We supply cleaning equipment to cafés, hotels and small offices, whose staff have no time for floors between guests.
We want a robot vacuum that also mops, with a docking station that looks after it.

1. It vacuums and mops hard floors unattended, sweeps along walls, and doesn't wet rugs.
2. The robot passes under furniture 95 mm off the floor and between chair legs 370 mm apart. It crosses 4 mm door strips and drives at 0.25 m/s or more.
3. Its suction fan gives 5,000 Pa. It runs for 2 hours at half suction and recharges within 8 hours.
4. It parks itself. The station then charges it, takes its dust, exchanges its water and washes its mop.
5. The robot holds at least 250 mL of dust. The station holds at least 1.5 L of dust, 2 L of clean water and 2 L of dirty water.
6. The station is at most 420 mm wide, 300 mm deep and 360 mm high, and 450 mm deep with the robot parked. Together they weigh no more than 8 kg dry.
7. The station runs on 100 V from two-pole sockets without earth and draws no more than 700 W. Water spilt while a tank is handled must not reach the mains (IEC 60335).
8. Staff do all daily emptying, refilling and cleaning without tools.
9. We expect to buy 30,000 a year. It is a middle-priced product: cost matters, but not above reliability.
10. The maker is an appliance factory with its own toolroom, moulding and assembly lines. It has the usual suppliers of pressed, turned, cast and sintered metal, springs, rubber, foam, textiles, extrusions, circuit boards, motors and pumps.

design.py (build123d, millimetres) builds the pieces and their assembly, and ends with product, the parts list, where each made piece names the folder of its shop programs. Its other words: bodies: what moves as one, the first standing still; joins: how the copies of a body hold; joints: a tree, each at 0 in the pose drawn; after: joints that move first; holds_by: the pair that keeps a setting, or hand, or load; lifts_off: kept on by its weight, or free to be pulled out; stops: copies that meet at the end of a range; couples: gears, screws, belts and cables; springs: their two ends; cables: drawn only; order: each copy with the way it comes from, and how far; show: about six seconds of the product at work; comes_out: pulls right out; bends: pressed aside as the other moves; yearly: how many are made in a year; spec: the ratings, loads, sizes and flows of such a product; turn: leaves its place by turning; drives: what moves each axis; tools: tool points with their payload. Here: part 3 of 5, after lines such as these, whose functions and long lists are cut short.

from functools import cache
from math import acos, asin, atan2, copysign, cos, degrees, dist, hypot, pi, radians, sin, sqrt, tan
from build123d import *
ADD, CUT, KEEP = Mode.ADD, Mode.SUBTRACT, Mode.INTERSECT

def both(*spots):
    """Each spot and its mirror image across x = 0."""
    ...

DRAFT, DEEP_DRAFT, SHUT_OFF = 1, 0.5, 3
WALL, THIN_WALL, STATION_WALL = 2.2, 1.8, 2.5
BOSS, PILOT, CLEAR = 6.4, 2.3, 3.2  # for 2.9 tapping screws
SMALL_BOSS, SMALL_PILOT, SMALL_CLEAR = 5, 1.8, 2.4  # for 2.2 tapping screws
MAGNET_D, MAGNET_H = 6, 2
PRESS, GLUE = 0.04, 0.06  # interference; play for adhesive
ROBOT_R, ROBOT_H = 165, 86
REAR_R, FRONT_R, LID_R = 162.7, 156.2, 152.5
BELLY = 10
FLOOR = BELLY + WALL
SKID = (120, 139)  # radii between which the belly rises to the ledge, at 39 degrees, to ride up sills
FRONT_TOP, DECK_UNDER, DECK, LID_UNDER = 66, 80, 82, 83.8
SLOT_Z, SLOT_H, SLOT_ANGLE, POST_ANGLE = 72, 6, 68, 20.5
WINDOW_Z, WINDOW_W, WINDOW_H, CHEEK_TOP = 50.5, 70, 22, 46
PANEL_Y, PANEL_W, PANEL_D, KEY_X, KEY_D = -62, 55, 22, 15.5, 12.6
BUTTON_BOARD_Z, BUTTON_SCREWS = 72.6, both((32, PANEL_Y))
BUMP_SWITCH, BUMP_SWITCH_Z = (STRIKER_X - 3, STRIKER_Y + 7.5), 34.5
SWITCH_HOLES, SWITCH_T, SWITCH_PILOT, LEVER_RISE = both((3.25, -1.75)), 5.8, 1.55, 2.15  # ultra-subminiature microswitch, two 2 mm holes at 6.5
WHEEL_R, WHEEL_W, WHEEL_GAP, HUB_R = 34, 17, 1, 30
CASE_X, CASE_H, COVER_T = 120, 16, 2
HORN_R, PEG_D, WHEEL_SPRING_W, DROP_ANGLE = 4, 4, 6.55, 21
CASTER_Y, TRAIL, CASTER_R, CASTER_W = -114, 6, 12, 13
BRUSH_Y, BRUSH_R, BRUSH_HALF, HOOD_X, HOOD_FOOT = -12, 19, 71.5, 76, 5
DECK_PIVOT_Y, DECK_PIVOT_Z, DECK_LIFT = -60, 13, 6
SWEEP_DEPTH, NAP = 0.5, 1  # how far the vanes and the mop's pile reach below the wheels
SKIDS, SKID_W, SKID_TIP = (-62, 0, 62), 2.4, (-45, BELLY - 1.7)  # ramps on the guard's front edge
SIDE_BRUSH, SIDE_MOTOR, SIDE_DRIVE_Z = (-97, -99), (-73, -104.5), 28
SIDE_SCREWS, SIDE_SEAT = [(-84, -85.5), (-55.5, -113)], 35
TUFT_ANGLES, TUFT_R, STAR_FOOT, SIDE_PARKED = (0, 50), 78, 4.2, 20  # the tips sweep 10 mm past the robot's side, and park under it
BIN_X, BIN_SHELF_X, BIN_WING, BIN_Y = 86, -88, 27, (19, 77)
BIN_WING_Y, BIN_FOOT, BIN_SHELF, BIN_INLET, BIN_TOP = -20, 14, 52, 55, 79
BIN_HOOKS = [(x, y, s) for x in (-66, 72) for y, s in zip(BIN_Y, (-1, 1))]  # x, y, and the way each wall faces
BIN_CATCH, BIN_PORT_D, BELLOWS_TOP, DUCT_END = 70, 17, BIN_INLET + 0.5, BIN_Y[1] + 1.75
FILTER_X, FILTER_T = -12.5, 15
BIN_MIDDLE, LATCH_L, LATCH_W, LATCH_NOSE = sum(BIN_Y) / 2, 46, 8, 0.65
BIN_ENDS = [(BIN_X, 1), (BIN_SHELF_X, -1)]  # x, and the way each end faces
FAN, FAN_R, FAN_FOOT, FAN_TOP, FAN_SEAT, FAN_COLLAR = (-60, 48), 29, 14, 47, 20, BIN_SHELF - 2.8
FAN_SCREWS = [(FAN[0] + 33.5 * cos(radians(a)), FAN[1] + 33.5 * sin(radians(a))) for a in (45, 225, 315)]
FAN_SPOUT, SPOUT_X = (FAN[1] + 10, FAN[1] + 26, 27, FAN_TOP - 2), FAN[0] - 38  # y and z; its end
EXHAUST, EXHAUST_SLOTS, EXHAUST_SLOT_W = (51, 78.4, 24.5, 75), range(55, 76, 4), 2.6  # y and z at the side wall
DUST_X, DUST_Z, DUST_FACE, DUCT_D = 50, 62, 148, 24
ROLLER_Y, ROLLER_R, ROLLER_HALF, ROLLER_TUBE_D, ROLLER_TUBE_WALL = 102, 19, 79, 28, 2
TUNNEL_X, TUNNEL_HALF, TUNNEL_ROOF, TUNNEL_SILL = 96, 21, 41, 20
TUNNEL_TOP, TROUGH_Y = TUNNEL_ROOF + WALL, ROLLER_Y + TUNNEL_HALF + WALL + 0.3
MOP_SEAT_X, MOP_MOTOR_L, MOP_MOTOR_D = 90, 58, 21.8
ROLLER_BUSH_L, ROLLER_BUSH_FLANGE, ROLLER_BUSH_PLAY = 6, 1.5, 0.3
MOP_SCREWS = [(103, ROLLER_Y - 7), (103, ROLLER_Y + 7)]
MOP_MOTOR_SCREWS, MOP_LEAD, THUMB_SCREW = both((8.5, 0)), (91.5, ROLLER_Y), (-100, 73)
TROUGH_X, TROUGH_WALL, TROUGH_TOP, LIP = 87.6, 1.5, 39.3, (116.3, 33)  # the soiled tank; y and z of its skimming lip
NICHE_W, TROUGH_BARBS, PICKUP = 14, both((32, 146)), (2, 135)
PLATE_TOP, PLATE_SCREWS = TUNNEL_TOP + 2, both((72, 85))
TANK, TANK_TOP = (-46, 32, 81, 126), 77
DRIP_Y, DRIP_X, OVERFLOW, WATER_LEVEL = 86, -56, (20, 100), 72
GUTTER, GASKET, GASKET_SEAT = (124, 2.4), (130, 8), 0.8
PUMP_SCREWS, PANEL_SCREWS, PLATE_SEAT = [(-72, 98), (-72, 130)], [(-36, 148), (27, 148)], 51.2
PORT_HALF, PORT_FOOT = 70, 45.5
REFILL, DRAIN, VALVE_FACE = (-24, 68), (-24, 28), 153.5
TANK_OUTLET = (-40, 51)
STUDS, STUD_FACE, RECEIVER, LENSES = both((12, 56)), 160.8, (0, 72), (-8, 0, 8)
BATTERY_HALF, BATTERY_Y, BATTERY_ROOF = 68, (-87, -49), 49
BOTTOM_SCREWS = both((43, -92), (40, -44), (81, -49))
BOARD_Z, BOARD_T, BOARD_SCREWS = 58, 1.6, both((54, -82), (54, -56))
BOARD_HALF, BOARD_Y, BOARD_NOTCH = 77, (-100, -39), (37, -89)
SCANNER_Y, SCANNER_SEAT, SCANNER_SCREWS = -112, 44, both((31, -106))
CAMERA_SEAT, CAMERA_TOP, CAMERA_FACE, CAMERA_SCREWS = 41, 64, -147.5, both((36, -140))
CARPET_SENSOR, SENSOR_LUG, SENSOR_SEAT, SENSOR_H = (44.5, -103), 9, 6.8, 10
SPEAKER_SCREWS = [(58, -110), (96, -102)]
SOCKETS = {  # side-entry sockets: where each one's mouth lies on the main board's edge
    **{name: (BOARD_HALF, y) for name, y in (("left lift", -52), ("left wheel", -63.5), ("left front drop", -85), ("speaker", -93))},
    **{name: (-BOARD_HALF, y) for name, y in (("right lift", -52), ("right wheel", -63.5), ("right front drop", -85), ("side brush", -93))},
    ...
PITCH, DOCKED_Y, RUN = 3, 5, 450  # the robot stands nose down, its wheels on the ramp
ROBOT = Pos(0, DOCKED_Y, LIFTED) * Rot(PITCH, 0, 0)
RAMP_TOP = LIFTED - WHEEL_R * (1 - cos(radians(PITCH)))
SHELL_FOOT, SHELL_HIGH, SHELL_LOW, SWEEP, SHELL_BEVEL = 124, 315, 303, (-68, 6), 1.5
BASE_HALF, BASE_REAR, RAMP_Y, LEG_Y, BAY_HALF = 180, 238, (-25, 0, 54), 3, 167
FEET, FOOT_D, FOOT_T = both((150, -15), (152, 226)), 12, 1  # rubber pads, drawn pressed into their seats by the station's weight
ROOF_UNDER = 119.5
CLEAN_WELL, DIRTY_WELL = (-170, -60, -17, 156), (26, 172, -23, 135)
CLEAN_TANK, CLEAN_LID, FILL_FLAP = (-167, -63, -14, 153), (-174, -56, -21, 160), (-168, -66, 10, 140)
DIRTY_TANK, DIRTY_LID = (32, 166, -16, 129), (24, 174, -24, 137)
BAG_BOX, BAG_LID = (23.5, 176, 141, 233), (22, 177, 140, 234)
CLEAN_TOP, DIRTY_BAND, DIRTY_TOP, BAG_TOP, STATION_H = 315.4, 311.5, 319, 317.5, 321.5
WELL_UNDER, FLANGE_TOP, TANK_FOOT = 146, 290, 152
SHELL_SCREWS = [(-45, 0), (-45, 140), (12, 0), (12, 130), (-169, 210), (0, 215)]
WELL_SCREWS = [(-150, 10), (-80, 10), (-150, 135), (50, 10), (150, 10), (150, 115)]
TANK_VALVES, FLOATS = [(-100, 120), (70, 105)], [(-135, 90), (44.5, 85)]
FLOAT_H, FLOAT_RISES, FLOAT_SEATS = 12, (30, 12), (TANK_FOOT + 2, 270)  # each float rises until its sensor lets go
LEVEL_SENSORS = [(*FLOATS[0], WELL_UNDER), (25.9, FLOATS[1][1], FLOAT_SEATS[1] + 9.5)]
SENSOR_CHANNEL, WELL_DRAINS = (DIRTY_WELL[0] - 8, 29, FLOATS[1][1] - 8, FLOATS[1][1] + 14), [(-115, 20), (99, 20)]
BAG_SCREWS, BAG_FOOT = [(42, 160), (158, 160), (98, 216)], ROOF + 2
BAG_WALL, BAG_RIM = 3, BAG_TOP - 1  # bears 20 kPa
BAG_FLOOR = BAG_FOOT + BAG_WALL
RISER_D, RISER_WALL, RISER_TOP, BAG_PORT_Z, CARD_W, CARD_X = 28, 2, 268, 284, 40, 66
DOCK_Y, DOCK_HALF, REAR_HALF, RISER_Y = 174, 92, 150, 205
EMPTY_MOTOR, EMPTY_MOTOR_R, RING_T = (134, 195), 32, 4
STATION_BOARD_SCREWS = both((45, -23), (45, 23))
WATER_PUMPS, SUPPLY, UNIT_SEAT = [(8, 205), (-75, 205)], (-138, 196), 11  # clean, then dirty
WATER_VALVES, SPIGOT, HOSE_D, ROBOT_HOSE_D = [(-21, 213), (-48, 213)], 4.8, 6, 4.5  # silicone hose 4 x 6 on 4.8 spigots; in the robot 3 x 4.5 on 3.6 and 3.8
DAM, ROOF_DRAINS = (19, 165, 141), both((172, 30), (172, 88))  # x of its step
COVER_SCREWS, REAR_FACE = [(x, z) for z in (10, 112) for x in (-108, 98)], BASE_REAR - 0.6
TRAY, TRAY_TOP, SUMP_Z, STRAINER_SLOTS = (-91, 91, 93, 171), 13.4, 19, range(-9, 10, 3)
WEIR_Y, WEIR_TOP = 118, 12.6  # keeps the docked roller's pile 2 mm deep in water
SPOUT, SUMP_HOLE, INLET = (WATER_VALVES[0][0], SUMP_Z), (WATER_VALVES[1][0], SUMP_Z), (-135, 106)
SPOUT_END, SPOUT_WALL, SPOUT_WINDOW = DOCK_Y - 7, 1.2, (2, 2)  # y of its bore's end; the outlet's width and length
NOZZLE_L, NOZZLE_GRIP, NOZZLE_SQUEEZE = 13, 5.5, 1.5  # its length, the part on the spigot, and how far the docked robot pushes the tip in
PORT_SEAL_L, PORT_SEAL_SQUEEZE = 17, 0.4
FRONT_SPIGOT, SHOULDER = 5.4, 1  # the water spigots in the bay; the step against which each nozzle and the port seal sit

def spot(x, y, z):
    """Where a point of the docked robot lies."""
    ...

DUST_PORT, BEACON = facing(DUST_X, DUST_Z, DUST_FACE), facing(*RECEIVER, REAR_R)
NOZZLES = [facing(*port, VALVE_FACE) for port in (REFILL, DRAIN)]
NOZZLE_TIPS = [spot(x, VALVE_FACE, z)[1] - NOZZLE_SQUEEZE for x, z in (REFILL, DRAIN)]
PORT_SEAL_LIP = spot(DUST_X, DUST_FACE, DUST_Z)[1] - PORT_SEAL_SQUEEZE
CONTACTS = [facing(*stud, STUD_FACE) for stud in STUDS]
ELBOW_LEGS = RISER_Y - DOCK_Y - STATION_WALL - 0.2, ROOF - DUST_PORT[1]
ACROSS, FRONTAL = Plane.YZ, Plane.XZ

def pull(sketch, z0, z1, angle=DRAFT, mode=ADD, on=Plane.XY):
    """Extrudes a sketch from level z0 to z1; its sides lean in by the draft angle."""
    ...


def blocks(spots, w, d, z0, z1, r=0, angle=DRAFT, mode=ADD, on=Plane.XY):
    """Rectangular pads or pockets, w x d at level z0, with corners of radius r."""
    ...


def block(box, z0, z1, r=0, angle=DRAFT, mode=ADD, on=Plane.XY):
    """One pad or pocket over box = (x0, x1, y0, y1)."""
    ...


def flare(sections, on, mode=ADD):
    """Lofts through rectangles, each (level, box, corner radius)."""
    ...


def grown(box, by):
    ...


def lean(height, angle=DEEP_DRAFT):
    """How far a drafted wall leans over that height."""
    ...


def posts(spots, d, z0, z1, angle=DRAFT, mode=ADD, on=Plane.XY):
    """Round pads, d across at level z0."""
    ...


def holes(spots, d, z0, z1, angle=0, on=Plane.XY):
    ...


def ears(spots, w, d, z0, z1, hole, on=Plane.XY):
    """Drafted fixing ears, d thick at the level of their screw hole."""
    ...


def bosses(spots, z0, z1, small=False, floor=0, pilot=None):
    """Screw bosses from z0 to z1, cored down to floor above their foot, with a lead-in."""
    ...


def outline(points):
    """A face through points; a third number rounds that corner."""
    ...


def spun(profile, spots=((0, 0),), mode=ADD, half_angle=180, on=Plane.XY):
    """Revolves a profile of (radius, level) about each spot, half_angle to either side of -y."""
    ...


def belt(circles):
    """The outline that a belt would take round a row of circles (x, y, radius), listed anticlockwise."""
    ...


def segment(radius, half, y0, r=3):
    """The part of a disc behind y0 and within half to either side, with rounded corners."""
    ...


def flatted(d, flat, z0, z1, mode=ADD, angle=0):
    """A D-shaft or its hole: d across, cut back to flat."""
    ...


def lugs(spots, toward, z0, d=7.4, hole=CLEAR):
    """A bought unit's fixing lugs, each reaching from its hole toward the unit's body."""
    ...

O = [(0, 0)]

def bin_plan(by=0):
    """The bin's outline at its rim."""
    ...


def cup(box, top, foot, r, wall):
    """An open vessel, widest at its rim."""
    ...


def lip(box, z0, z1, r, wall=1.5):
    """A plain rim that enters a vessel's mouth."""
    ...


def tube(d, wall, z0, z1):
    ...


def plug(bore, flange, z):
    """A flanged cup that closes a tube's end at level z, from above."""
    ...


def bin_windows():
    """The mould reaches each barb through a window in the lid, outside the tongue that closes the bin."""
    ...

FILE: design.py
def make_bin_lid():
    """Four hooks carry the bin when it is lifted by the two finger wells; it has a baffle that draws the emptying air from the bin's floor."""
    grips = [(x, 38) for x in (12, 38)]
    with BuildPart() as part:
        pull(bin_plan(), BIN_TOP, BIN_TOP + 2, 0)
        blocks([(x, BIN_MIDDLE) for x, _ in BIN_ENDS], 2 * LATCH_NOSE, LATCH_W + 4, BIN_TOP, BIN_TOP + 2, 0, 0)  # noses for the top frame's latches
        with BuildSketch() as rim:
            add(bin_plan(-THIN_WALL - 0.15))
            add(bin_plan(-THIN_WALL - 1.4), mode=CUT)
            with Locations((FILTER_X, BIN_Y[1]), (-BIN_WING + FILTER_T / 2 - 4, BIN_Y[0] + 3)):
                Rectangle(FILTER_T + 1.6, 7, mode=CUT)
        pull(rim.sketch, BIN_TOP, BIN_TOP - 3, 0)
        blocks(grips, 20, 24, BIN_TOP, BIN_TOP - 11, 5)
        blocks(grips, 16.6, 20.6, BIN_TOP + 2, BIN_TOP - 9.3, 3.3, mode=CUT)
        x0, x1, y0, y1 = DUST_X - 15, DUST_X + 15, BIN_Y[1] - 17, BIN_Y[1] - 2.4
        pull(outline([(x0, y1), (x0, y0, 4), (x1, y0, 4), (x1, y1), (x1 - 2.2, y1), (x1 - 2.2, y0 + 2.2, 2), (x0 + 2.2, y0 + 2.2, 2), (x0 + 2.2, y1)]), BIN_TOP, BIN_FOOT + 16, DEEP_DRAFT)
        blocks([(x, y + s * 1.2) for x, y, s in BIN_HOOKS], 12, 4.4, BIN_TOP, BIN_TOP + 2, 1, 0)
        blocks([(x, y + s * 1.85) for x, y, s in BIN_HOOKS], 6.6, 1.4, BIN_TOP, BIN_CATCH - 3, 0, DEEP_DRAFT)
        for x, y, s in BIN_HOOKS:
            pull(outline([(y + s * out, BIN_CATCH - z) for out, z in ((1.8, 0.2), (0.2, 0.2), (0.2, 0.7), (1.4, 3), (1.8, 3))]), x - 3, x + 3, 0, on=ACROSS)
        add(bin_windows(), mode=CUT)
    return part.part


def make_filter():
    """350 cm2 of pleats behind a mesh, in a foam-edged frame that tapers as its guides do. The mesh is not drawn"""
    half, z0, pleats = (BIN_Y[1] - BIN_Y[0]) / 2 - THIN_WALL - 0.1, BIN_FOOT + THIN_WALL, 24
    with BuildPart() as part:
        blocks(O, FILTER_T + 2 * lean(BIN_TOP - z0) - 0.1, 2 * half, BIN_TOP, z0, 0, DEEP_DRAFT)
        blocks(O, 2 * FILTER_T, 2 * half - 4, z0 + 2, BIN_TOP - 2, 0, 0, CUT)
        folds = [(6 * (-1) ** k - 1.2, -half + 1.5 + k * (half - 1.5) / pleats) for k in range(2 * pleats + 1)]
        pull(outline([*folds, *[(x + 2.4, y) for x, y in reversed(folds)]]), z0 + 1, BIN_TOP - 1, 0)
    return part.part


def make_fan():
    """Three bars across its inlet keep fingers off the impeller when the bin is out."""
    near, (y0, y1, z0, z1) = [(x - FAN[0], y - FAN[1]) for x, y in FAN_SCREWS], FAN_SPOUT
    with BuildPart() as part:
        posts(O, 2 * FAN_R, FAN_FOOT, FAN_TOP, 0)
        block((SPOUT_X - FAN[0], 0, y0 - FAN[1], y1 - FAN[1]), z0, z1, 0, 0)
        lugs(near, O * 3, FAN_SEAT)
        holes(O, 2 * FAN_R - 4, 28, FAN_TOP - 4)
        block((SPOUT_X - FAN[0], 0, y0 - FAN[1] + 1.5, y1 - FAN[1] - 1.5), z0 + 2, z1 - 2, 0, 0, CUT)
        posts(O, 50, FAN_TOP, FAN_COLLAR, 0)
        holes(O, 26, FAN_TOP - 4, FAN_COLLAR)
        blocks([(x, 0) for x in (-6.5, 0, 6.5)], 1.2, 28, FAN_TOP - 2, FAN_TOP, 0, 0)
        holes(O, 3.05, FAN_FOOT + 3, 28)
    return part.part


def make_impeller():
    with BuildPart() as part:
        posts(O, 3, FAN_FOOT + 3.1, 33, 0)
        spun([(0, 30), (24, 30), (24, 31), (6, 32), (0, 37)])
        with BuildSketch() as blades:
            with PolarLocations(15.5, 9):
                Rectangle(17, 0.9, rotation=35)
        pull(blades.sketch, 30.5, FAN_TOP - 6, 0)
    return part.part


def make_fan_seal():
    """Foam that the latched bin squeezes by 30 %."""
    return tube(50, 10, 0, 4)


def make_fan_pad():
    return tube(50, 8, 0, 2.5)


def duct_form(inset):
    """The exhaust duct, or the room in it: a socket on the fan's spout, a flare, and a straight mouth."""
    neck, mouth = grown(FAN_SPOUT, 1.6 + GLUE - inset), grown(EXHAUST, -inset)
    with BuildPart() as form:
        flare([(SPOUT_X + 6, neck, 0), (SPOUT_X, grown(neck, 0.06), 0), (-134, grown(mouth, -0.3), 0), (-ROBOT_R, mouth, 0)], ACROSS)
    return form.part


def make_exhaust_duct():
    """Slows the fan's air and lets it out sideways, away from the floor."""
    with BuildPart() as part:
        add(duct_form(0))
        add(duct_form(1.6), mode=CUT)
        posts(O, 2 * (REAR_R - WALL - 0.2), DECK_UNDER, BELLY, DEEP_DRAFT, KEEP)
    return part.part


def make_emptying_flap():
    """A silicone cap on the duct's mouth, its lip on the bin: the fan pulls its flap shut over the bin's port, the station pulls it open."""
    r = DUCT_D / 2
    with BuildPart() as part:
        spun([(0, 0), (r + 0.2, 0), (r + 1.4, -1.2), (r + 2, -0.7), (r + 1, 0.4), (r + 1, 6), (r - 0.4, 6), (r - 0.4, 1.2), (0, 1.2)])
        spun([(r - 2.3, 0), (r - 1.5, 0), (r - 1.5, 1.2), (r - 2.3, 1.2)], mode=CUT, half_angle=150)
    return part.part


@cache
def rear_wall_form():
    with BuildPart() as form:
        posts(O, 2 * REAR_R, DECK_UNDER, BELLY, DEEP_DRAFT)
    return form.part


def lenses(at):
    """Where a docking module's three barrels pass a wall."""
    return [(at[0] + x, at[1]) for x in LENSES]


def make_port_panel():
    """The middle of the rear wall: dust duct and refill port in flared recesses, charging studs and the dock receiver."""
    dust, water, back = [(DUST_X, DUST_Z)], [REFILL], -ROBOT_R - 5
    with BuildPart() as part:
        posts(O, 2 * REAR_R, DECK_UNDER, PORT_FOOT, DEEP_DRAFT)
        holes(O, 2 * (REAR_R - WALL), DECK_UNDER, PORT_FOOT, DEEP_DRAFT)
        block((-PORT_HALF, PORT_HALF, 120, 180), DECK_UNDER, PORT_FOOT, 0, 0, KEEP)
        posts(dust, DUCT_D + 7.2, -DUST_FACE + 2, back, -4, on=FRONTAL)
        posts(dust, DUCT_D + 1.8, -DUST_FACE + 2, -DUCT_END, 0.8, on=FRONTAL)
        posts(water, 13.4, -VALVE_FACE + 3.9, back, -10, on=FRONTAL)
        posts(STUDS, 11.4, back, -STUD_FACE + 2.9, on=FRONTAL)
        ears([(x, PLATE_SEAT + 1) for x, _ in PANEL_SCREWS], 8, 2, back, 4 - PANEL_SCREWS[0][1], -PANEL_SCREWS[0][1], FRONTAL)
        add(rear_wall_form(), mode=KEEP)
        holes(dust, DUCT_D + 4, -DUST_FACE, back, -4, FRONTAL)
        holes(dust, DUCT_D - 2, -DUST_FACE, -BIN_Y[1], 0.8, FRONTAL)
        holes(water, 10.4, -VALVE_FACE + 1, back, -10, FRONTAL)
        holes(water, 7 + GLUE, back, -VALVE_FACE + 5, on=FRONTAL)
        holes(STUDS, 9.4, back, -STUD_FACE, on=FRONTAL)
        holes(STUDS, 3 - PRESS, back, -STUD_FACE + 7, on=FRONTAL)
        holes(lenses(RECEIVER), 6 + GLUE, back, -STUD_FACE + 5, on=FRONTAL)
        holes(PANEL_SCREWS, SMALL_CLEAR, PLATE_SEAT - 1, PLATE_SEAT + 3)
    return part.part


def make_charging_stud():
    with BuildPart() as part:
        spun([(0, -10), (1.2, -10), (1.5, -9.5), (1.5, 0), (3.3, 0), (3.3, 1.5, 0.4), (0, 1.5)])
    return part.part


def make_port_valve():
    with BuildPart() as part:
        spun([(1, -12), (1.8, -12), (1.8, -7), (3.5, -7), (3.5, -1), (4.5, -1), (4.5, 0), (1, 0)])
    return part.part


def make_infrared_eye():
    """A docking module: the outer two lenses lie deep in their barrels, so that each covers its own side of the centre line."""
    with BuildPart() as part:
        blocks(O, 24, 8, -10, -2.6, 1, 0)
        posts(lenses((0, 0)), 6, -2.6, 0, 0)
        holes(lenses((0, 0))[::2], 3.6, 0, -7)
    return part.part


# ================================================================ Robot: mop and water
def make_roller_tube():
    return tube(ROLLER_TUBE_D, ROLLER_TUBE_WALL, -ROLLER_HALF, ROLLER_HALF)


def make_roller_sleeve():
    return tube(2 * (ROLLER_R + NAP), ROLLER_R + NAP - ROLLER_TUBE_D / 2, -ROLLER_HALF, ROLLER_HALF)


def make_roller_drive_plug():
    """Bonded deep in the tube, it slips over the gearmotor's D-shaft, whose flat carries the torque."""
    bore, z = ROLLER_TUBE_D - 2 * ROLLER_TUBE_WALL, MOP_SEAT_X - MOP_MOTOR_L - 4.8
    with BuildPart() as part:
        plug(bore, bore - GLUE, z)
        posts(O, 10, z, z - 7)
        flatted(6.3, 5.3, z + 2, z - 7, CUT, DEEP_DRAFT)
        holes(O, 8.4, z + 1.8, z + 0.2, 45)
    return part.part


def make_roller_bush():
    """Bonded into the tube's open end, it runs on the gearmotor's can, close to the end block."""
    r0, r1, rim = (MOP_MOTOR_D + ROLLER_BUSH_PLAY) / 2, (ROLLER_TUBE_D - GLUE) / 2 - ROLLER_TUBE_WALL, ROLLER_TUBE_D / 2
    z0, z1 = ROLLER_HALF - ROLLER_BUSH_L, ROLLER_HALF + ROLLER_BUSH_FLANGE
    with BuildPart() as part:
        spun([(r0, z0), (r1 - 0.3, z0), (r1 - lean(ROLLER_BUSH_L - 1), z0 + 1), (r1, ROLLER_HALF), (rim, ROLLER_HALF), (rim, z1), (r0 + 0.8, z1), (r0, z1 - 0.8)])
    return part.part


def make_roller_idle_plug():
    with BuildPart() as part:
        plug(ROLLER_TUBE_D - 2 * ROLLER_TUBE_WALL, ROLLER_TUBE_D, ROLLER_HALF)
        posts(O, 11, ROLLER_HALF + 1.8, MOP_SEAT_X - 7)
        posts(O, 8.1, MOP_SEAT_X - 7, MOP_SEAT_X - 0.2, DEEP_DRAFT)  # wedges into the 608 bearing
        holes(O, 4.6, ROLLER_HALF, MOP_SEAT_X - 2, DRAFT)
    return part.part


def mop_feet():
    """Where an end block's screws pass, in its own frame: (x, z)."""
    return [(y - ROLLER_Y, x) for x, y in MOP_SCREWS]


def make_mop_end_block():
    """A 22 mm socket for the gearmotor, on a foot that is screwed to the belly."""
    z, under = MOP_SEAT_X, BELLY - ROLLER_R
    with BuildPart() as part:
        posts(O, 26, z + 2, z - 8)
        ears([(0, under - WALL / 2)], 23, WALL, z + 2, MOP_SCREWS[0][0] + 4.5, MOP_SCREWS[0][0])
        block((-11.5, 11.5, under - WALL - 0.1, under + 1), z, z + 2, 0, 0)
        holes(O, 22 + GLUE, z, z - 8, -0.7)
        holes(O, 8, z, z + 2)
        holes(MOP_MOTOR_SCREWS, 2.2, z, z + 2)
        holes(mop_feet(), CLEAR, -under - 1, -under + WALL + 1, on=FRONTAL)
    return part.part

def make_roller_cap():
    """Carries the roller's 608 bearing and shuts the tunnel's end. With its thumb screw out, cap and roller are drawn out sideways by the tab."""
    z, under, (screw_x, screw_y) = MOP_SEAT_X, BELLY - ROLLER_R, THUMB_SCREW
    u, w, half = ROLLER_Y - screw_y, -screw_x, TUNNEL_HALF - 0.5
    with BuildPart() as part:
        block((-half, half, under, TUNNEL_ROOF - ROLLER_R - 0.2), z, z + 2, 1, 0)
        block((0, u + 6, under - WALL - 0.1, under), z, z + 2, 0, 0)
        posts(O, 26, z + 2, z - 8)
        ears([(u / 2 + 3, under - WALL / 2)], u + 5.8, WALL, z + 2, w + 6, w)
        blocks([(0, 7)], 2.2, 22, z + 2, z + 22)
        holes(O, 22 + GLUE, z, z - 8, -0.7)
        holes(O, 13.6, z, z + 0.5)
        holes([(u, w)], CLEAR, -under - 1, -under + WALL + 1, on=FRONTAL)
    return part.part


def make_mop_motor():
    face = MOP_SEAT_X - MOP_MOTOR_L
    with BuildPart() as part:
        spun([(0, face), (MOP_MOTOR_D / 2, face, 0.5), (MOP_MOTOR_D / 2, MOP_SEAT_X), (0, MOP_SEAT_X)])
        holes(O, 6.05, face, face + 12)
        holes(MOP_MOTOR_SCREWS, 2, MOP_SEAT_X, MOP_SEAT_X - 4.5)
    return part.part


def make_mop_shaft():
    face = MOP_SEAT_X - MOP_MOTOR_L
    with BuildPart() as part:
        posts(O, 6, face + 11.9, face - 3, 0)
        flatted(6, 5, face - 3, face - 11.5)
    return part.part


def make_tank_floor():
    """The clean tank's floor and the pump's bed in one plate."""
    with BuildPart() as part:
        pull(segment(156, 78, TANK[2] - 1), TUNNEL_TOP, PLATE_TOP, 0)
        lip(grown(TANK, -2.1), PLATE_TOP, PLATE_TOP + 2, 3.9, 1.3)
        bosses([*PUMP_SCREWS, *PANEL_SCREWS], PLATE_TOP, PLATE_SEAT, small=True)
        posts([(DRIP_X, DRIP_Y)], 3.8, PLATE_TOP, PLATE_TOP + 5)
        holes([(DRIP_X, DRIP_Y)], 1.6, TUNNEL_TOP, PLATE_TOP + 5)
        for end in (WATER_LEVEL, TUNNEL_ROOF - 0.8):  # vents the tank, and spills a surplus through the roof onto the roller
            posts([OVERFLOW], 6.6, TUNNEL_TOP, end, DEEP_DRAFT)
        holes([OVERFLOW], 3.8, TUNNEL_ROOF - 0.8, WATER_LEVEL, DEEP_DRAFT)
        posts(PLATE_SCREWS, BOSS, PLATE_TOP, PLATE_TOP + 1)
        holes(PLATE_SCREWS, CLEAR, TUNNEL_TOP, PLATE_TOP + 1)
    return part.part


def make_drip_gasket():
    """Closed-cell foam round the drip gutter, squeezed by a third."""
    with BuildPart() as part:
        blocks(O, *GASKET, 0, 1.5 * GASKET_SEAT, 2, 0)
        blocks(O, *GUTTER, 0, 1.5 * GASKET_SEAT, 1, 0, CUT)
    return part.part


def make_water_tank():
    barbs = [REFILL, TANK_OUTLET]
    with BuildPart() as part:
        block(TANK, PLATE_TOP, TANK_TOP, 6)
        posts(barbs, 3.8, -TANK[3] + 1.5, -TANK[3] - 5, on=FRONTAL)
        block(grown(TANK, -2), PLATE_TOP, TANK_TOP - 2, 4, mode=CUT)
        holes(barbs, 1.6, -TANK[3] + 4, -TANK[3] - 5, on=FRONTAL)
    return part.part


@cache
def trough_form(inset):
    """The soiled tank's outer form; with inset, its room. It ends flush with the rear wall, and its front leans over to the roller."""
    (lip_y, lip_z), foot, r = LIP, FLOOR + inset, REAR_R - 0.3 - inset
    front = [(TROUGH_Y + inset, foot), (TROUGH_Y + inset - 0.1, TUNNEL_SILL + 2.5 + inset / 3), (lip_y + 1.2 * inset, lip_z), (lip_y + 1.2 * inset - 0.1, TROUGH_TOP)]
    with BuildPart() as form:
        spun([(0, foot), (r - 6 + inset / 2, foot), (r - 0.2, 20 + inset / 3), (r, TROUGH_TOP), (0, TROUGH_TOP)])
        pull(outline([*front, (ROBOT_R, TROUGH_TOP), (ROBOT_R, foot)]), -ROBOT_R, ROBOT_R, 0, KEEP, ACROSS)
        blocks([(0, ROBOT_R / 2)], 2 * (TROUGH_X - inset), 2 * ROBOT_R, TROUGH_TOP, foot, 0, DEEP_DRAFT, KEEP)
        blocks(both((DRAIN[0], VALVE_FACE + 8.85)), NICHE_W + 2 * inset, 20 + 2 * inset, foot, TROUGH_TOP, 2 + inset, DEEP_DRAFT, CUT)
    return form.part


def make_soiled_tank():
    """A drawer behind the roller, as large as the clean tank. It is pinched by two niches, one of which holds the drain port;
    two barbs click into the chassis' floor and let go at 30 N, and a comb keeps grit from the drain hose."""
    floor, (x, y) = FLOOR + TROUGH_WALL, PICKUP
    comb = [(x + 2.6 * i, y + 5.2 * s) for i in range(-2, 3) for s in (1, -1)] + [(x + 5.2, y + 2.6 * j) for j in (-1, 0, 1)] + [(x - 5.2, y + 2.6 * j) for j in (-1, 0, 1)]
    with BuildPart() as part:
        add(trough_form(0))
        add(trough_form(TROUGH_WALL), mode=CUT)
        block((-ROLLER_HALF - 2, ROLLER_HALF + 2, ROLLER_Y, TROUGH_Y), TROUGH_TOP, LIP[1], 0, mode=CUT)
        blocks(comb, 1.4, 1.4, floor, floor + 3, 0, 3)
        for at_x, at_y in TROUGH_BARBS:
            pull(outline([(at_y - 2.2, FLOOR), (at_y + 0.4, FLOOR - 1.2), (at_y + 1.3, FLOOR - 1.2), (at_y + 2.5, FLOOR)]), at_x - 3, at_x + 3, 0, on=ACROSS)
        holes([DRAIN], 7 + GLUE, -VALVE_FACE, -VALVE_FACE + 4, on=FRONTAL)
    return part.part


def make_wiper():
    """The soiled tank's lid. Its blade presses 1.3 mm into the roller's rising side, and the water runs back over the tank's lip."""
    top, blade, half = TUNNEL_ROOF - 0.15, (ROLLER_Y + 9.7, ROLLER_Y + 11.5), ROLLER_HALF + 1.5
    with BuildPart() as part:
        pull(segment(REAR_R - 0.3, TROUGH_X, LIP[0], 0.5), TROUGH_TOP, top, 0)
        block((-half, half, blade[0], LIP[0] + 1), TROUGH_TOP, top, 0, 0)
        block((-half, half, *blade), TROUGH_TOP, ROLLER_R + 16)
        with BuildSketch() as tongue:
            add(segment(REAR_R - TROUGH_WALL - 0.5, TROUGH_X - TROUGH_WALL - 0.15, LIP[0] + 1.9, 0.5))
            add(segment(REAR_R - TROUGH_WALL - 1.7, TROUGH_X - TROUGH_WALL - 1.35, ROLLER_Y, 0.5), mode=CUT)
            with Locations(*both((DRAIN[0], VALVE_FACE))):
                Rectangle(NICHE_W + 4, 20, mode=CUT)
        pull(tongue.sketch, TROUGH_TOP, TROUGH_TOP - 2.5, 0)
    return part.part


def make_robot_pump():
    with BuildPart() as part:
        block((-77, -52, 103, 125), PLATE_SEAT, 72, 4, 0)
        lugs(PUMP_SCREWS, [(-72, 112)] * 2, PLATE_SEAT, 6, SMALL_CLEAR)
        posts([(DRIP_X, 62)], 3.6, -103, -98, 0, on=FRONTAL)
        posts([(-64, 56)], 3.6, -125, -130, 0, on=FRONTAL)
    return part.part


# ================================================================ Robot: battery, boards and sensors
def make_bottom_cover():
    """Holds the battery in, closes the brush deck's bearings, and is that deck's lower stop."""
    with BuildPart() as part:
        block((-86, 86, -90, -40), BELLY - 2, BELLY, 5, 0)
        blocks(BOTTOM_SCREWS[:2], 11, 10, BELLY - 2, BELLY, 3, 0)
        posts(O, 2 * SKID[0] - 4, BELLY - 2, BELLY, 0, KEEP)
        chamfer(part.edges().group_by(Axis.Z)[0], 1)
        blocks([(x, SKID_TIP[0] + 4) for x in SKIDS], SKID_W + 2, 10, BELLY - 2, BELLY, 0, 0, CUT)
        blocks(both((78.2, DECK_PIVOT_Y)), 4, 5, BELLY, DECK_PIVOT_Z - 2.6, 0, 0)
        lip(grown((-BATTERY_HALF, BATTERY_HALF, *BATTERY_Y), -0.2), BELLY, BELLY + 1, 1.8, 1.2)
        holes(BOTTOM_SCREWS, CLEAR, BELLY - 2, BELLY)
    return part.part


def make_battery():
    """Eight 18650 cells, two by two by two, in shrink sleeve."""
    with BuildPart() as part:
        blocks(O, 36.8, 36.8, -66.5, 66.5, 9, 0)
    return part.part


def make_battery_pad():
    with BuildPart() as part:
        blocks(O, 60, 18, 0, 3, 2, 0)
    return part.part


def main_board_plan():
    (y0, y1), (notch_x, notch_y), h = BOARD_Y, BOARD_NOTCH, BOARD_HALF
    return [(-h, y0), (-notch_x, y0), (-notch_x, notch_y), (notch_x, notch_y), (notch_x, y0), (h, y0), (h, y1), (-h, y1)]


def bare_board(corners, screws, hole):
    with BuildPart() as part:
        pull(outline([(*corner, 2) for corner in corners]), 0, BOARD_T, 0)
        holes(screws, hole, 0, BOARD_T)
    return part.part


def make_main_board():
    with BuildPart() as part:
        add(bare_board(main_board_plan(), BOARD_SCREWS, CLEAR))
        holes([(SOCKETS["battery"][0], BOARD_Y[1] - 4.8)], 3, 0, BOARD_T)  # Micro-Fit 3.0 locating peg
    return part.part


def rectangle_plan(w, d, y=0):
    return [(-w / 2, y - d / 2), (w / 2, y - d / 2), (w / 2, y + d / 2), (-w / 2, y + d / 2)]


def button_board_plan():
    return rectangle_plan(72, 26, PANEL_Y + 3)


def make_button_board():
    return bare_board(button_board_plan(), BUTTON_SCREWS, 2.7)


def make_board_shield():
    """A splash roof on four cupped legs that share the board's screws."""
    seat, under = BOARD_Z + BOARD_T, BOARD_Z + BOARD_T + 8.4
    with BuildPart() as part:
        block((-60, 60, -88, -48), under, under + 1.2, 6, 0)
        posts(BOARD_SCREWS, 9, under, seat)
        holes(BOARD_SCREWS, 6.6, under + 1.2, seat + 1.2, DRAFT)
        holes(BOARD_SCREWS, CLEAR, seat, seat + 1.2)
    return part.part


def make_scanner():
    near = [(x, y - SCANNER_Y) for x, y in SCANNER_SCREWS]
    with BuildPart() as part:
        blocks([(0, -1.5)], 50, 45, SCANNER_SEAT, SCANNER_SEAT + 16, 12, 0)
        lugs(near, O * 2, SCANNER_SEAT)
        holes(O, 15.05, SCANNER_SEAT + 8, SCANNER_SEAT + 16)
    return part.part


def make_scanner_head():
    with BuildPart() as part:
        posts(O, 15, SCANNER_SEAT + 8.1, SCANNER_SEAT + 17, 0)
        spun([(0, SCANNER_SEAT + 16.6), (21.5, SCANNER_SEAT + 16.6), (21.5, DECK_UNDER - 3.5, 0.8), (0, DECK_UNDER - 3.5)])
        holes(both((8, SLOT_Z)), 7, 17, 23, on=FRONTAL)
    return part.part


def make_camera():
    """Structured-light module: projector, camera and lamp behind one face."""
    with BuildPart() as part:
        block((-31, 31, CAMERA_FACE, -137), CAMERA_SEAT, CAMERA_TOP, 2, 0)
        lugs(CAMERA_SCREWS, [(x / 2, y - 2) for x, y in CAMERA_SCREWS], CAMERA_SEAT)
        holes([(x, WINDOW_Z) for x in (-16, 0, 16)], 7, -CAMERA_FACE, -CAMERA_FACE - 1, on=FRONTAL)
    return part.part


def make_drop_sensor():
    with BuildPart() as part:
        blocks(O, 12, 8, 0, SENSOR_H, 1, 0)
        lugs([(SENSOR_LUG, 0)], O, SENSOR_SEAT, 6, SMALL_CLEAR)
        holes(both((2.6, 0)), 3.6, 0, 2)
    return part.part


def make_carpet_sensor():
    """It stands ahead of the wheels, so that the robot turns off a rug 200 mm before the mop gets there."""
    with BuildPart() as part:
        posts(O, 14, 0, SENSOR_H + 2, 0)
        lugs([(SENSOR_LUG + 2, 0)], O, SENSOR_SEAT, 6, SMALL_CLEAR)
    return part.part


def make_speaker():
    middle = tuple((a + b) / 2 for a, b in zip(*SPEAKER_SCREWS))
    with BuildPart() as part:
        spun([(0, SIDE_SEAT - 4), (8, SIDE_SEAT - 4), (14, SIDE_SEAT), (14, SIDE_SEAT + 4), (12.5, SIDE_SEAT + 4), (5, SIDE_SEAT + 2.2), (0, SIDE_SEAT + 3)], [middle])
        lugs(SPEAKER_SCREWS, [middle] * 2, SIDE_SEAT)
    return part.part


def make_switch():
    with BuildPart() as part:
        blocks(O, 12.8, 6.5, 0, SWITCH_T, 0.5, 0)
        holes(SWITCH_HOLES, 2.1, 0, SWITCH_T)
    return part.part


def make_lever():
    """A microswitch's leaf; the bumper and the dropped wheel arm each press it in by 1.2."""
    rise = LEVER_RISE
    with BuildPart() as part:
        pull(outline([(6, 3.25), (4.5, 3.25), (-2.5, 3.05 + rise), (-5.5, 3.05 + rise), (-5.5, 3.25 + rise), (-2.4, 3.25 + rise), (4.6, 3.45), (6, 3.45)]), 1, SWITCH_T - 1, 0)
    return part.part


# ================================================================ Station: inside
def tank_guides(well, tank):
    """Four ramped ribs that lead a tank's valve into its socket."""
    (x0, x1, y0, y1), floor, knee = well, WELL_UNDER + STATION_WALL, TANK_FOOT + 8
    middle = [((x0 + x1) / 2, (y0 + y1) / 2)]
    with BuildPart(mode=Mode.PRIVATE) as ribs:
        blocks(middle, x1 - x0 - 1, 1.9, floor, knee + 16, 0, DEEP_DRAFT)
        blocks(middle, 1.9, y1 - y0 - 1, floor, knee + 16, 0, DEEP_DRAFT)
        block(grown(tank, -0.9), knee, floor, 0, DEEP_DRAFT, CUT)
        block(grown(tank, -0.9), knee, knee + 16, 0, -25, CUT)
    return ribs.part


def make_inner_frame():
    """Two drained tank wells that hang from one flange under the deck. A channel in the right one brings the level sensor close to its float."""
    t = STATION_WALL
    wells = ((CLEAN_WELL, SHELL_HIGH - t - 0.7), (DIRTY_WELL, SHELL_LOW - t - 0.2))
    with BuildPart() as part:
        pull(outline([(-178, -26.4, 15), (178, -26.4, 15), (178, 139, 6), (20, 139), (20, 226, 6), (-178, 226, 15)]), FLANGE_TOP - t, FLANGE_TOP, 0)
        for box, top in wells:
            block(grown(box, t - 0.1), FLANGE_TOP, top, 14.4, DEEP_DRAFT)
            block(grown(box, t - 0.2), FLANGE_TOP - t, WELL_UNDER, 14.3, DEEP_DRAFT)
            block(box, top, WELL_UNDER + t, 12, DEEP_DRAFT, CUT)
        x0, x1, y0, y1 = SENSOR_CHANNEL
        block((DIRTY_WELL[0] - 1, x1 + 2, y0 - 2, y1 + 2), FLANGE_TOP, WELL_UNDER + t, 0, -DEEP_DRAFT)
        block(SENSOR_CHANNEL, FLANGE_TOP - t, WELL_UNDER - 1, 0, -DEEP_DRAFT, CUT)
        blocks([LEVEL_SENSORS[1][:2]], x1 - DIRTY_WELL[0] + 4, 1.6, FLANGE_TOP - t, LEVEL_SENSORS[1][2])
        block((-177.5, DAM[0], DAM[1] - 3, DAM[1] - 1.4), FLANGE_TOP, FLANGE_TOP + 5)  # a kerb over the roof's dam
        block((DAM[0] - 1.6, DAM[0], DIRTY_WELL[3] - 15, DAM[1] - 1.4), FLANGE_TOP, FLANGE_TOP + 5)
        block((DAM[0] - 1.6, DIRTY_WELL[0] - 1, DIRTY_WELL[3] - 15, DIRTY_WELL[3] - 13.4), FLANGE_TOP, FLANGE_TOP + 5)
        holes(WELL_DRAINS, 6, WELL_UNDER, WELL_UNDER + t)
        posts(TANK_VALVES, 18, WELL_UNDER, WELL_UNDER - 3, 0)
        holes(TANK_VALVES, 14 + GLUE, WELL_UNDER + t, WELL_UNDER - 3)
        holes(WELL_SCREWS, CLEAR, WELL_UNDER, WELL_UNDER + t)
        holes(SHELL_SCREWS, CLEAR, FLANGE_TOP - t, FLANGE_TOP)
        for (x, y, z), root in zip(LEVEL_SENSORS, (WELL_UNDER, FLANGE_TOP - t)):
            bosses([(x, y + SENSOR_LUG)], root, z - 5, small=True, floor=root - z - 0.5)
        add([tank_guides(CLEAN_WELL, CLEAN_TANK), tank_guides(DIRTY_WELL, DIRTY_TANK)])
    return part.part


def make_tank_valve():
    with BuildPart() as part:
        spun([(2, -9), (3.5, -9), (3.5, -3.1), (8, -3.1), (8, 2), (9.5, 2), (9.5, 3.5), (5, 3.5), (5, 12), (2, 12)])
    return part.part


def make_tank_socket():
    """Opens the tank's valve, and turns the water into a hose."""
    with BuildPart() as part:
        spun([(0, -17), (6.5, -17), (7, -16), (7, 2.5), (4.6, 2.5), (3.55, 1), (3.55, -5), (2, -5), (2, -14), (0, -14)])
        posts([(0, -12)], SPIGOT, -6, -15, 0, on=FRONTAL)
        holes([(0, -12)], 3.2, 0, -15, on=FRONTAL)
    return part.part


def make_float():
    return tube(18, 5.4, 0, FLOAT_H)


def make_level_sensor():
    with BuildPart() as part:
        blocks(O, 5, 12, -7, 0, 1, 0)
        lugs([(0, SENSOR_LUG)], O, -7, 5, SMALL_CLEAR)
    return part.part


def make_bag_box():
    floor, inlet = BAG_FLOOR, [(DUST_PORT[0], RISER_Y)]
    with BuildPart() as part:
        cup(BAG_BOX, BAG_RIM, BAG_FOOT, 10, BAG_WALL)
        posts(inlet, RISER_D - 2 * RISER_WALL - GLUE, floor, floor + 20, DEEP_DRAFT)
        holes(inlet, DUCT_D - 3.4, BAG_FOOT, floor + 20, DEEP_DRAFT)
        blocks([(x, 187) for x in (70, 84)], 1.6, 76, floor, floor + 6)
        blocks([(140, 152)], 50, 1.6, floor, floor + 6)
        with BuildSketch() as grille:
            with Locations(EMPTY_MOTOR):
                Circle(18)
                with GridLocations(9, 1, 3, 1):
                    Rectangle(2, 40, mode=CUT)
        pull(grille.sketch, BAG_FOOT, floor, 0, CUT)
        holes(BAG_SCREWS, CLEAR, BAG_FOOT, floor)
    return part.part


def make_dust_riser():
    return tube(RISER_D, RISER_WALL, BAG_FLOOR, RISER_TOP)


@cache
def bag_port():
    with BuildPart() as port:
        posts([(0, BAG_PORT_Z)], DUCT_D - 3.3, 0, RISER_D * 2, -DEEP_DRAFT, on=ACROSS)
    return port.part


def make_bag_holder():
    """The riser's head, a hand's depth under the lid: it turns the dust into the top of the bag, whose card collar slides down its rails. Origin on the riser's axis."""
    foot, top, face, half = RISER_TOP - 10, BAG_PORT_Z + 14, CARD_X - DUST_PORT[0], CARD_W / 2
    with BuildPart() as part:
        posts(O, RISER_D + 4, foot, top, DEEP_DRAFT)
        block((8, face - 1, -12.4, 12.4), foot, top, 0, DEEP_DRAFT)
        block((face - 2.2, face + 3.8, -half - 2, half + 2), foot, top, 0, DEEP_DRAFT)
        block((face - 0.3, face + 2.1, -half - 0.5, half + 0.5), top, foot + 2, 0, DEEP_DRAFT, CUT)
        block((face + 1, face + 6, -half + 3, half - 3), top, foot + 2, 0, DEEP_DRAFT, CUT)
        holes(O, RISER_D + GLUE + 2 * lean(10, 0.8), foot, RISER_TOP, 0.8)
        holes(O, RISER_D - 0.6, RISER_TOP, top - 2, DRAFT)
        add(bag_port(), mode=CUT)
    return part.part


def make_bag():
    """Nonwoven, filled from the top. A shutter in the card collar closes as its tab pulls the bag out; the shutter is not drawn"""
    (x0, x1, y0, y1), foot, top, port = grown(BAG_BOX, -BAG_WALL - 0.3), BAG_FLOOR + 6, BAG_TOP - 3.2, [(RISER_Y, BAG_PORT_Z)]
    with BuildPart() as part:
        for t, mode in ((0, ADD), (0.6, CUT)):
            side, end = CARD_X + 4.2 + t, RISER_Y - CARD_W / 2 - 2.4 - t
            pull(outline([(x0 + t, y0 + t, 8), (x1 - t, y0 + t, 8), (x1 - t, y1 - t, 8), (side, y1 - t, 4), (side, end), (x0 + t, end, 4)]), top - t, foot + t, DEEP_DRAFT, mode)
        block((RISER_Y - CARD_W / 2, RISER_Y + CARD_W / 2, RISER_TOP - 8, top - 2), CARD_X + 0.1, CARD_X + 1.6, 2, 0, on=ACROSS)
        posts(port, DUCT_D + 2, CARD_X + 1.6, CARD_X + 4.9, 0, on=ACROSS)
        holes(port, DUCT_D - 2, CARD_X, CARD_X + 7, on=ACROSS)
    return part.part


def make_bag_lid_seal():
    """Foam on the bag box's rim; the suction draws the lid down on it by a third."""
    with BuildPart() as part:
        lip(BAG_BOX, 0, 1.5, 10, BAG_WALL)
    return part.part


def make_foot():
    with BuildPart() as part:
        posts(O, FOOT_D, 0, FOOT_T, 0)
    return part.part


def make_motor_filter():
    with BuildPart() as part:
        posts(O, 48, 0, 6, 0)
    return part.part


def make_bag_gasket():
    """Seals both air ways between the roof and the bag box."""
    with BuildPart() as part:
        pull(belt([(DUST_PORT[0], RISER_Y, 20), (*EMPTY_MOTOR, 27)]), 0, 3, 0, on=Plane.XY)
        holes([(DUST_PORT[0], RISER_Y)], DUCT_D - 3, 0, 3)
        holes([EMPTY_MOTOR], 38, 0, 3)
        holes(BAG_SCREWS[2:], 9, 0, 3)
    return part.part


def make_emptying_motor():
    z0, z1, r = STATION_WALL + RING_T, ROOF_UNDER - RING_T, EMPTY_MOTOR_R
    with BuildPart() as part:
        spun([(0, z0), (r, z0, 1), (r, z0 + 22), (r - 6, z0 + 26), (r - 6, z1 - 44), (r, z1 - 40), (r, z1, 1), (0, z1)])
        holes(O, 30, z1, z1 - 3)
        holes(O, 2 * r - 4, z1 - 3, z1 - 22)
        holes(O, 5.05, z1 - 22, z1 - 50)
        with BuildSketch() as vents:
            with PolarLocations(r - 6, 10):
                Rectangle(4, 7)
        pull(vents.sketch, z0 + 34, z1 - 50, 0, CUT)
    return part.part


def make_emptying_impeller():
    foot = ROOF_UNDER - RING_T - 20
    with BuildPart() as part:
        posts(O, 5, foot - 29.9, foot, 0)
        spun([(0, foot), (27, foot), (27, foot + 1), (6, foot + 3), (0, foot + 10)])
        with BuildSketch() as blades:
            with PolarLocations(17, 9):
                Rectangle(19, 0.8, rotation=35)
        pull(blades.sketch, foot + 0.5, foot + 15, 0)
    return part.part


def make_motor_ring():
    r = EMPTY_MOTOR_R
    with BuildPart() as part:
        spun([(20, 0), (r + 2.4, 0), (r + 2.4, RING_T + 7, 1), (r, RING_T + 7), (r, RING_T), (27, RING_T), (26, RING_T + 0.6), (25, RING_T), (20, RING_T)])  # with a sealing bead
    return part.part


@cache
def spout_window():
    """The wash spout's bore is blind: a window under its end turns the water down into the tray's channel."""
    (x, z), (w, length) = SPOUT, SPOUT_WINDOW
    with BuildPart() as window:
        block((x - w / 2, x + w / 2, z - 4, z - 0.7), SPOUT_WALL - SPOUT_END, -SPOUT_END - length, 0, SHUT_OFF, on=FRONTAL)
    return window.part


def make_dock_panel():
    """The bay's back wall, with all that meets the robot."""
    front, rear = -DOCK_Y, -DOCK_Y - STATION_WALL
    with BuildPart() as part:
        block((-DOCK_HALF, DOCK_HALF, STATION_WALL, ROOF_UNDER - 0.1), front, rear, 2, 0, on=FRONTAL)
        posts([DUST_PORT], DUCT_D - 1.6, front, -spot(0, DUST_FACE, DUST_Z)[1] - 7, DEEP_DRAFT, on=FRONTAL)
        posts([DUST_PORT], DUCT_D - 1.6 + 2 * SHOULDER, front, -PORT_SEAL_LIP - PORT_SEAL_L, on=FRONTAL)
        posts([DUST_PORT], DUCT_D - 1.6, rear, rear - 10, on=FRONTAL)
        for end in (rear - 10, front + 20):
            holes([DUST_PORT], DUCT_D - 5.2, rear, end, -DEEP_DRAFT, FRONTAL)
        for nozzle, tip in zip(NOZZLES, NOZZLE_TIPS):
            posts([nozzle], FRONT_SPIGOT, front, -tip - NOZZLE_L + NOZZLE_GRIP, DEEP_DRAFT, on=FRONTAL)
            posts([nozzle], FRONT_SPIGOT + 2 * SHOULDER, front, -tip - NOZZLE_L, on=FRONTAL)
        posts([SPOUT], FRONT_SPIGOT, front, SPOUT_WALL - SPOUT_END, DEEP_DRAFT, on=FRONTAL)
        posts([*NOZZLES, SPOUT], SPIGOT, rear, rear - 6, DEEP_DRAFT, on=FRONTAL)
        for end in (rear - 6, front + 20):
            holes(NOZZLES, 2.5, rear, end, -DEEP_DRAFT, FRONTAL)
        holes([SPOUT], 2.8, rear - 6, -SPOUT_END, DEEP_DRAFT, FRONTAL)
        add(spout_window(), mode=CUT)
        posts(CONTACTS, 11, front, front + 5, on=FRONTAL)
        holes(CONTACTS, 7 + GLUE, rear, front + 5, on=FRONTAL)
        holes(CONTACTS, 7.4, rear, front + 2, DRAFT, FRONTAL)
        holes(lenses(BEACON), 6 + GLUE, rear, front, on=FRONTAL)
        holes([SUMP_HOLE], HOSE_D + 0.2, rear, front, on=FRONTAL)
    return part.part


def make_port_seal():
    """A thin, flared lip that the robot can press with its wheels' grip; it slants as the docked robot does."""
    r, slant = DUCT_D / 2, lean(20, PITCH)
    with BuildPart() as part:
        spun([(r + 0.1, -1), (r + 1.1, -1), (r - 0.9, 3.2), (r + 0.8, 6), (r + 0.8, PORT_SEAL_L), (r - 1.2, PORT_SEAL_L), (r - 1.2, 6), (r - 1.9, 3.2)])
        pull(outline([(-20, -slant), (-20, -2), (20, -2), (20, slant)]), -20, 20, 0, CUT, ACROSS)
    return part.part


def make_nozzle():
    """Silicone of 50 Shore A. The tip rides on a thin conical web, which rolls in and keeps it lightly on the robot's port."""
    (bore_r, tip_r, tip_l), (socket_r, r, wall), web_end, mouth = (1.7, 2.6, 2.4), (2.5, 4.2, 0.8), 3.6, NOZZLE_L - NOZZLE_GRIP
    with BuildPart() as part:
        spun([(0, 0), (tip_r, 0), (tip_r, tip_l, 0.5), (r, web_end, 1), (r, NOZZLE_L), (0, NOZZLE_L)])
        spun([(0, 0), (bore_r, 0), (bore_r, tip_l, 0.5), (r - wall, web_end + 0.3, 0.5), (r - wall, mouth - 1, 0.5), (socket_r, mouth), (socket_r, NOZZLE_L), (0, NOZZLE_L)], mode=CUT)
    return part.part


def make_spring_contact():
    with BuildPart() as part:
        spun([(0, 0), (2, 0, 1.2), (2, 5), (3.5, 5), (3.5, 16), (1, 16), (1, 20), (0, 20)])
    return part.part


def elbow_bores():
    """The bore of the upright leg, and that of the level one."""
    reach, rise = ELBOW_LEGS
    with BuildPart() as upright:
        posts(O, DUCT_D - 3.2, rise, -DUCT_D / 2 + 1, DEEP_DRAFT)
    with BuildPart() as level:
        posts(O, DUCT_D - 1.6 + GLUE, reach, reach - 10, on=FRONTAL)
        posts(O, DUCT_D - 4.6, reach - 10, 0, DEEP_DRAFT, on=FRONTAL)
    return upright.part, level.part


def make_dust_elbow():
    """Origin at the corner: one leg runs toward -y onto the dock panel, the other up into the roof."""
    (reach, rise), r = ELBOW_LEGS, DUCT_D / 2
    with BuildPart() as part:
        spun([(0, -r - 2.4), (r + 1.4, -r - 1.2, 2), (r + 1.4, r + 3), (r, r + 6), (r, rise), (0, rise)])
        posts(O, DUCT_D + 2, 0, reach, 0, on=FRONTAL)
        add(elbow_bores(), mode=CUT)
    return part.part


def make_rear_cover():
    """Four screws from behind open the way to the pumps, valves, hoses and plugs."""
    face, foot, top = -REAR_FACE, STATION_WALL + 3.1, ROOF_UNDER - 0.1
    with BuildPart() as part:
        pull(outline([(-REAR_HALF, foot), (REAR_HALF, foot), (REAR_HALF + 1, top), (-REAR_HALF - 1, top)]), face, face + WALL, 0, on=FRONTAL)
        blocks([(x, z) for x in range(96, 142, 7) for z in (35, 60, 85)], 3, 20, face, face + WALL, 1.4, 0, CUT, FRONTAL)
        blocks([(x, 40) for x in range(-142, -102, 7)], 3, 30, face, face + WALL, 1.4, 0, CUT, FRONTAL)
        blocks([INLET], 27.2, 19.8, face, face + WALL, 1, 0, CUT, FRONTAL)
        holes(COVER_SCREWS, CLEAR, face, face + WALL, on=FRONTAL)
    return part.part


def make_mains_inlet():
    """IEC 60320 C18; its flange bears at z = 0, and a spring tab on each short side catches behind the panel."""
    with BuildPart() as part:
        blocks(O, 30.5, 22.5, 0, -3, 2, 0)
        blocks(O, 27.2, 19.8, 0, 17, 1, 0)
        for s in (1, -1):
            pull(outline([(s * 13.5, WALL + 0.1), (s * 14.2, WALL + 0.1), (s * 13.5, WALL + 5)]), -4, 4, 0, on=FRONTAL)
        pull(outline([(-12, -8.2), (12, -8.2), (12, 3), (6.8, 8.2), (-6.8, 8.2), (-12, 3)]), -3, 14, 0, CUT)
        blocks(both((7, -2)), 2, 4, 14, -1, 0, 0)
    return part.part


def make_wash_tray():
    """A ramp leads the mop over its rim. The spout's water runs round a channel into the basin, where ribs scrub the roller,
    and over the weir to the strainer; a slot lets the basin run dry afterward."""
    t, foot, floor, (_, y, axis) = THIN_WALL, STATION_WALL, STATION_WALL + THIN_WALL, spot(0, ROLLER_Y, ROLLER_R)
    (x0, x1, y0, y1), toe = TRAY, RAMP_Y[2] + 0.5
    slope = lambda under: outline([(toe, foot - 1), (toe, RAMP_TOP - 0.1 - under), (y0 + 0.2, TRAY_TOP - under), (y1, TRAY_TOP - under), (y1, foot - 1)])
    side, rear, end = x1 - 10, y1 - 10, SPOUT[0] - 6.4
    with BuildPart() as hollow:
        blocks([(x, (toe + y0 + t) / 2) for x in range(-72, 73, 36)], 34.4, y0 - toe - t, foot, TRAY_TOP, 2)
        pull(slope(t), x0, x1, 0, KEEP, ACROSS)
    with BuildPart() as part:
        block((x0, x1, toe, y1), foot, TRAY_TOP, 4)
        pull(slope(0), x0, x1, 0, KEEP, ACROSS)
        add(hollow.part, mode=CUT)
        block(grown(TRAY, -t), TRAY_TOP, floor, 4 - t, mode=CUT)
        for box in ((x0 + 1.5, side, WEIR_Y, WEIR_Y), (side, side, WEIR_Y, rear), (end, side, rear, rear), (end, end, rear, y1 - 1.5)):
            block(grown(box, 0.8), floor, WEIR_TOP)
        blocks([(SUMP_HOLE[0], WEIR_Y)], 1.5, 4, WEIR_TOP, floor, 0, mode=CUT)
        blocks([(x, y) for x in range(-72, 73, 12)], 1.8, 14, floor, axis - ROLLER_R - NAP + 0.8, 0.6)
        posts([(SUMP_HOLE[0] + s * 15, TRAY[3] - 8) for s in (1, -1)], 2.8, floor, floor + 3, 0)
    return part.part


def make_strainer():
    """A comb round the drain hose's end; origin on the tray's floor."""
    with BuildPart() as part:
        blocks(O, 37, 11, 0, 6.5, 2)
        blocks([(0, 1.6)], 22, 10.4, 0, 6.5, 0, -DRAFT, CUT)
        blocks([(x, -4.5) for x in STRAINER_SLOTS], 1.2, 4, 0, 3, 0, 0, CUT)
        holes(both((15, 0)), 3, 0, 5)
    return part.part


def make_station_pump():
    with BuildPart() as part:
        blocks(O, 34, 32, UNIT_SEAT, 42, 8, 0)
        posts(O, 24.4, 42, 73, 0)
        lugs([(0, 22), (0, -22)], O * 2, UNIT_SEAT)
        posts([(11, 11), (11, -11)], SPIGOT, 42, 50, 0)
    return part.part


def make_water_valve():
    with BuildPart() as part:
        blocks(O, 16, 16, UNIT_SEAT, 48, 2, 0)
        lugs([(0, 14)], O, UNIT_SEAT)
        posts([(0, 4.5), (0, -4.5)], SPIGOT, 48, 55, 0)
        posts([(0, SUMP_Z)], SPIGOT, 8, 15, 0, on=FRONTAL)
    return part.part


def make_supply():
    with BuildPart() as part:
        blocks(O, 52, 32, UNIT_SEAT, 100, 3, 0)
        lugs([(0, 22), (0, -22)], O * 2, UNIT_SEAT)
    return part.part


def station_board_plan():
    return rectangle_plan(100, 56)


def make_station_board():
    return bare_board(station_board_plan(), STATION_BOARD_SCREWS, CLEAR)

# ================================================================ Standard parts
def make_screw(d, length, head_d, head_h, tip):
    """A pan head with a cross recess; it bears at z = 0, and its shank points down."""
    with BuildPart() as part:
        spun([(0, -length), (d * (0.1 if tip > 1 else 0.38), -length), (d / 2, tip - length), (d / 2, 0), (head_d / 2, 0), (head_d / 2, head_h / 2), (head_d * 0.32, head_h), (0, head_h)])
        blocks(O, d, d / 5, head_h, head_h / 3, 0, 0, CUT)
        blocks(O, d / 5, d, head_h, head_h / 3, 0, 0, CUT)
    return part.part


def make_thumb_screw():
    """DIN 653 M3 x 8; its knurl is not drawn"""
    with BuildPart() as part:
        spun([(0, -8), (1.1, -8), (1.5, -7.6), (1.5, 0), (6, 0), (6, 2.5, 0.5), (0, 2.5)])
    return part.part


def make_insert():
    return tube(4, 0.5, -4, 0)


def make_dowel(d, length):
    with BuildPart() as part:
        spun([(0, 0), (d * 0.4, 0), (d / 2, d / 10), (d / 2, length - d / 10), (d * 0.4, length), (0, length)])
    return part.part


def make_magnet():
    return make_dowel(MAGNET_D, MAGNET_H)


def make_wide_washer():
    return tube(9, 2.9, 0, 0.8)


def make_e_clip():
    with BuildPart() as part:
        add(tube(7, 1.9, 0, 0.6))
        blocks([(3, 0)], 4, 2.7, 0, 0.6, 0, 0, CUT)
    return part.part


def make_bearing(bore, outside, width, inner):
    """The inner or the outer ring of a sealed ball bearing."""
    split = bore + 0.32 * (outside - bore)
    return tube(split, (split - bore) / 2, 0, width) if inner else tube(outside, (outside - split) / 2 - 0.03, 0, width)


# ================================================================ Places
def frame(origin, x_dir, z_dir):
    return ROBOT * Plane(origin, x_dir, z_dir).location


def over(spots, z, place=ROBOT):
    """A place at each spot, upright."""
    return [place * Pos(*at[:2], z) for at in spots]


def under(spots, z, place=ROBOT):
    """A place at each spot, upside down."""
    return [at * Rot(180, 0, 0) for at in over(spots, z, place)]


def rearward(spots, y, place=ROBOT):
    """A place at each (x, z) whose own z points to the rear."""
    return [place * Pos(x, y, z) * Rot(-90, 0, 0) for x, z in spots]


def forward(spots, y):
    """A place in the station at each (x, z) whose own z points out of the bay."""
    return [Pos(x, y, z) * Rot(90, 0, 0) for x, z in spots]


def spanning(place, start, end, z):
    """A place for a spring that is hooked on two pegs."""
    along = (Vector(*end) - Vector(*start)).normalized()
    return place * Plane(Vector(*start, z) + along * PEG_D / 2, z_dir=along).location


STATION = Location()
SIDES = (1, -1)  # the robot's left, then its right
ARMS = [frame((s * CASE_X, 0, WHEEL_R), (0, 1, 0), (s, 0, 0)) for s in SIDES]
BRUSH_ENDS = [frame((0, BRUSH_Y, BRUSH_R), (0, 0, -1), (s, 0, 0)) for s in SIDES]
BRUSH_DRIVE = BRUSH_ENDS[0] * Pos(0, 0, HOOD_X)
ROLLER_ENDS = [frame((0, ROLLER_Y, ROLLER_R), (0, s, 0), (s, 0, 0)) for s in SIDES]
CASTER, SIDE_AXIS = ROBOT * Pos(0, CASTER_Y), ROBOT * Pos(*SIDE_BRUSH) * Rot(0, 0, SIDE_PARKED)
CASTER_AXLE = CASTER * Pos(0, -TRAIL, CASTER_R) * Rot(0, 90, 0)
BUMP_SWITCHES = [at * Rot(0, 0, 180) for at in over([BUMP_SWITCH], BUMP_SWITCH_Z)] + under([(-BUMP_SWITCH[0], BUMP_SWITCH[1])], BUMP_SWITCH_Z + SWITCH_T)
